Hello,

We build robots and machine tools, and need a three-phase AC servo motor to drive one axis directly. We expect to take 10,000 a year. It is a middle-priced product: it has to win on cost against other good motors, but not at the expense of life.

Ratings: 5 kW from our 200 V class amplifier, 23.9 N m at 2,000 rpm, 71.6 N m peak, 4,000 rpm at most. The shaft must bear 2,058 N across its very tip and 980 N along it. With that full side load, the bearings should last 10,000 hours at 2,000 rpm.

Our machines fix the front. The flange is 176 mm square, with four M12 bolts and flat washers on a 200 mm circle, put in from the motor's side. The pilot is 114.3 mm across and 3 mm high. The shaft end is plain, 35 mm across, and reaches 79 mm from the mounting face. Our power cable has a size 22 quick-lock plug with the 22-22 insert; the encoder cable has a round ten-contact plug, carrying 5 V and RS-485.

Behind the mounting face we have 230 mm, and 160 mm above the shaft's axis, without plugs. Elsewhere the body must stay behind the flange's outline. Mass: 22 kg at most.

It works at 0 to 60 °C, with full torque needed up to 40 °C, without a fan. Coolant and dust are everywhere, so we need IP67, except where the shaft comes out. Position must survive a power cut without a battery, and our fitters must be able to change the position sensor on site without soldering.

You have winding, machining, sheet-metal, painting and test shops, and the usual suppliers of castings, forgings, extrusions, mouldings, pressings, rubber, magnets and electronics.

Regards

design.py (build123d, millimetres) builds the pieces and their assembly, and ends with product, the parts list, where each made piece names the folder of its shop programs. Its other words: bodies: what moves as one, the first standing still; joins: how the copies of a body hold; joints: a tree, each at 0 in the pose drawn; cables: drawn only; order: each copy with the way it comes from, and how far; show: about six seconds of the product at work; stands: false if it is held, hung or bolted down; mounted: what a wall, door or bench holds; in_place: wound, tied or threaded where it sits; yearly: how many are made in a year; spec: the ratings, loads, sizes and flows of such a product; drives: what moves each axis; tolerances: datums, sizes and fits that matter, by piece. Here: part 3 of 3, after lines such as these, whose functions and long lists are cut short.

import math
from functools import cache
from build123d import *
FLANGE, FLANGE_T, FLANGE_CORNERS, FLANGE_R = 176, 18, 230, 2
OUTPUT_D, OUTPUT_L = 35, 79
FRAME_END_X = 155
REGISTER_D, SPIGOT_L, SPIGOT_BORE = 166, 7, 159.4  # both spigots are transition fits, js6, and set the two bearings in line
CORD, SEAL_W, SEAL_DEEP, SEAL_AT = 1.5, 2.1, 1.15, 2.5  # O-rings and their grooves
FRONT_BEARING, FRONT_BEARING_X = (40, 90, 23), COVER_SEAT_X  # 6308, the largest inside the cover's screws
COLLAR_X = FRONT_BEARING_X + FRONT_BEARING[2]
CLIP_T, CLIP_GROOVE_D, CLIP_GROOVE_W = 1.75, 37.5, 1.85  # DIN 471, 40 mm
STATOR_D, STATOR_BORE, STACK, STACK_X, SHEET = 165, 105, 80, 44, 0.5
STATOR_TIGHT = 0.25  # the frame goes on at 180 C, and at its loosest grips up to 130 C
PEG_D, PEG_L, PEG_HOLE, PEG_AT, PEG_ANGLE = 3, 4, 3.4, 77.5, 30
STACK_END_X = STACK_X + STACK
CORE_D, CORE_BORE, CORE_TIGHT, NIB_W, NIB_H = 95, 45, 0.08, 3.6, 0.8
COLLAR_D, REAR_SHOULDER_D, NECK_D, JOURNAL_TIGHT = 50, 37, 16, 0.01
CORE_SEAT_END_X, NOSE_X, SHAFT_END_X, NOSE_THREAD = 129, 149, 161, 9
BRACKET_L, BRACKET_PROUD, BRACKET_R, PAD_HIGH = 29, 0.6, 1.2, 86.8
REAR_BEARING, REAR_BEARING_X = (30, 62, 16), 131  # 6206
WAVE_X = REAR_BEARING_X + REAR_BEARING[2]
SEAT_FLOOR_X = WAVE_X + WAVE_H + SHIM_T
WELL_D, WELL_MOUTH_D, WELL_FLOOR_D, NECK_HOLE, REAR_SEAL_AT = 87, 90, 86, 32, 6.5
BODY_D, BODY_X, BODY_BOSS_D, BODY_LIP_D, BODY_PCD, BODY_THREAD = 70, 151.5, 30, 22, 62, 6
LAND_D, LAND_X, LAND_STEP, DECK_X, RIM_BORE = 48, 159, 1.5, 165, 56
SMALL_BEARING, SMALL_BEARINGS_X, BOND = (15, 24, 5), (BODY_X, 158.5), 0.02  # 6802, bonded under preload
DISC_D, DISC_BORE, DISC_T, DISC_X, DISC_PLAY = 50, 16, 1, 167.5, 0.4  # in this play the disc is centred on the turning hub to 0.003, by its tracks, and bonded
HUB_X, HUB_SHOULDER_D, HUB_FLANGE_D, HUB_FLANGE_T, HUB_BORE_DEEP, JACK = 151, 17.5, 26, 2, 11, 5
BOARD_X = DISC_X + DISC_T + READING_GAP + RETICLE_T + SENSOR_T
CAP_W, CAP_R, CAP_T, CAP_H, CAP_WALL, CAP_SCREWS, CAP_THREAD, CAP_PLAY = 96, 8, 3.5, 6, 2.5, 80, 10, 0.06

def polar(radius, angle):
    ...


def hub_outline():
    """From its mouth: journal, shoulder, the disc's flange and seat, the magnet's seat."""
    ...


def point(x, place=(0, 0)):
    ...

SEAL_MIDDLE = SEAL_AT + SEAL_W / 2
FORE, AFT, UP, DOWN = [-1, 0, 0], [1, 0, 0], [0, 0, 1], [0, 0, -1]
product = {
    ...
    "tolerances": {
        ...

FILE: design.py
        "Stator lamination": {"general": "ISO 2768-fH", "datums": [[0, PEG_AT, 0], [0, STATOR_BORE / 2, SHEET / 2]], "features": [
            {"at": [*polar((STATOR_D + STATOR_TIGHT) / 2, 45), SHEET / 2], "size": [-0.02, 0.02], "position": 0.04}]},  # from a wire-cut carbide lamination die
        "Rear bracket": {"general": "ISO 2768-mK", "datums": [[0, -85, 0], [0, REGISTER_D / 2, -1]], "features": [
            *[{"at": [0, REGISTER_D / 2, -land], "size": "js6"} for land in (1, SPIGOT_L - 1)],
            {"at": [0, 0, WAVE_X - FRAME_END_X - 3], "d": REAR_BEARING[1], "size": "H6", "position": 0.04, "ra": 0.8},
            {"at": [0, REGISTER_D / 2 - SEAL_DEEP, -SEAL_MIDDLE], "size": "h8"}, {"at": [0, REAR_BEARING[1] / 2 + SEAL_DEEP, REAR_BEARING_X + REAR_SEAL_AT + 1 - FRAME_END_X], "size": "H9"},
            {"at": [0, WELL_MOUTH_D / 2, BRACKET_L - 4], "size": "H8"}, {"at": [0, 25, SEAT_FLOOR_X - FRAME_END_X], "place": 0.05}, {"at": [0, 25, 0], "place": 0.05}]},
        "Encoder cover": {"general": "ISO 2768-mK", "datums": [[0, CAP_W / 2 - 1, 0], [0, (WELL_MOUTH_D - CAP_PLAY) / 2, -1]], "features": [
            {"at": [0, (WELL_MOUTH_D - CAP_PLAY) / 2, -1], "size": "h8"}, {"at": [0, WELL_MOUTH_D / 2 - SEAL_DEEP, -SEAL_MIDDLE], "size": "h9"}]},
        "Shaft": {"general": "ISO 2768-mK", "datums": [[0, COLLAR_D / 2 - 2, COLLAR_X], [0, (FRONT_BEARING[0] + JOURNAL_TIGHT) / 2, COLLAR_X - 5]], "features": [
            {"at": [0, OUTPUT_D / 2, -OUTPUT_L / 2], "size": [0, 0.01], "position": 0.03, "ra": 0.8},
            {"at": [0, (FRONT_BEARING[0] + JOURNAL_TIGHT) / 2, COLLAR_X - 5], "size": "js5", "ra": 0.4},
            {"at": [0, (REAR_BEARING[0] + JOURNAL_TIGHT) / 2, WAVE_X - 5], "size": "js5", "position": 0.02, "ra": 0.4},
            {"at": [0, (CORE_BORE + CORE_TIGHT) / 2, STACK_END_X + 2], "size": "js6"}, {"at": [0, FRONT_BEARING[0] / 2 - 0.5, FRONT_BEARING_X - CLIP_GROOVE_W], "place": 0.05},
            {"at": [0, REAR_SHOULDER_D / 2 - 1, REAR_BEARING_X], "place": 0.05}, {"at": [0, NECK_D / 2 - 1, NOSE_X], "place": 0.05}]},
        "Balance ring": {"general": "ISO 2768-mK", "datums": [[0, CORE_BORE / 2 + 10, 0], [0, CORE_BORE / 2, 2]], "features": [{"at": [0, CORE_BORE / 2, 2], "size": "H7"}]},
        "Encoder hub": {"general": "ISO 2768-fH", "datums": [[0, HUB_SHOULDER_D / 2 - 0.5, hub_outline()[2][1]], [0, (SMALL_BEARING[0] - BOND) / 2, 4]], "features": [
            {"at": [0, (SMALL_BEARING[0] - BOND) / 2, 4], "size": "js6"}, {"at": [0, HUB_FLANGE_D / 2 - 2, DISC_X - HUB_X], "place": 0.03}]},
        "Encoder body": {"general": "ISO 2768-fH", "datums": [[0, BODY_D / 2 - 0.5, BOARD_X - BODY_X], [0, (SMALL_BEARING[1] + BOND) / 2, DECK_X - BODY_X - 3]], "features": [
            {"at": [0, (SMALL_BEARING[1] + BOND) / 2, DECK_X - BODY_X - 3], "size": "JS6"}, {"at": [0, (SMALL_BEARING[1] + BOND) / 2, 3], "size": "JS6", "position": 0.02},
            {"at": [0, BODY_LIP_D / 2 + 0.5, SMALL_BEARINGS_X[1] - BODY_X], "place": 0.03}, {"at": [0, LAND_D / 2 - 1, LAND_X - BODY_X], "place": 0.05}]},
    },
    "stands": False,
    "mounted": ["Front flange-1"],
    "spec": {"grams": 20000, "size": [None, FLANGE, None], "volts": 200, "watts": 5000, "ip": 67, "rpm": 4000, "ambient": 60, "celsius": [0, 60], "mates": [["Front flange-1", "PCD 200"]],
             "loads": [{"joint": "shaft", "newton_metres": 71.6}, {"on": "Shaft-1", "newtons": 2058, "way": DOWN, "at": point(-OUTPUT_L)},
                       {"on": "Shaft-1", "newtons": 980, "way": AFT, "at": point(-OUTPUT_L)}]},
}
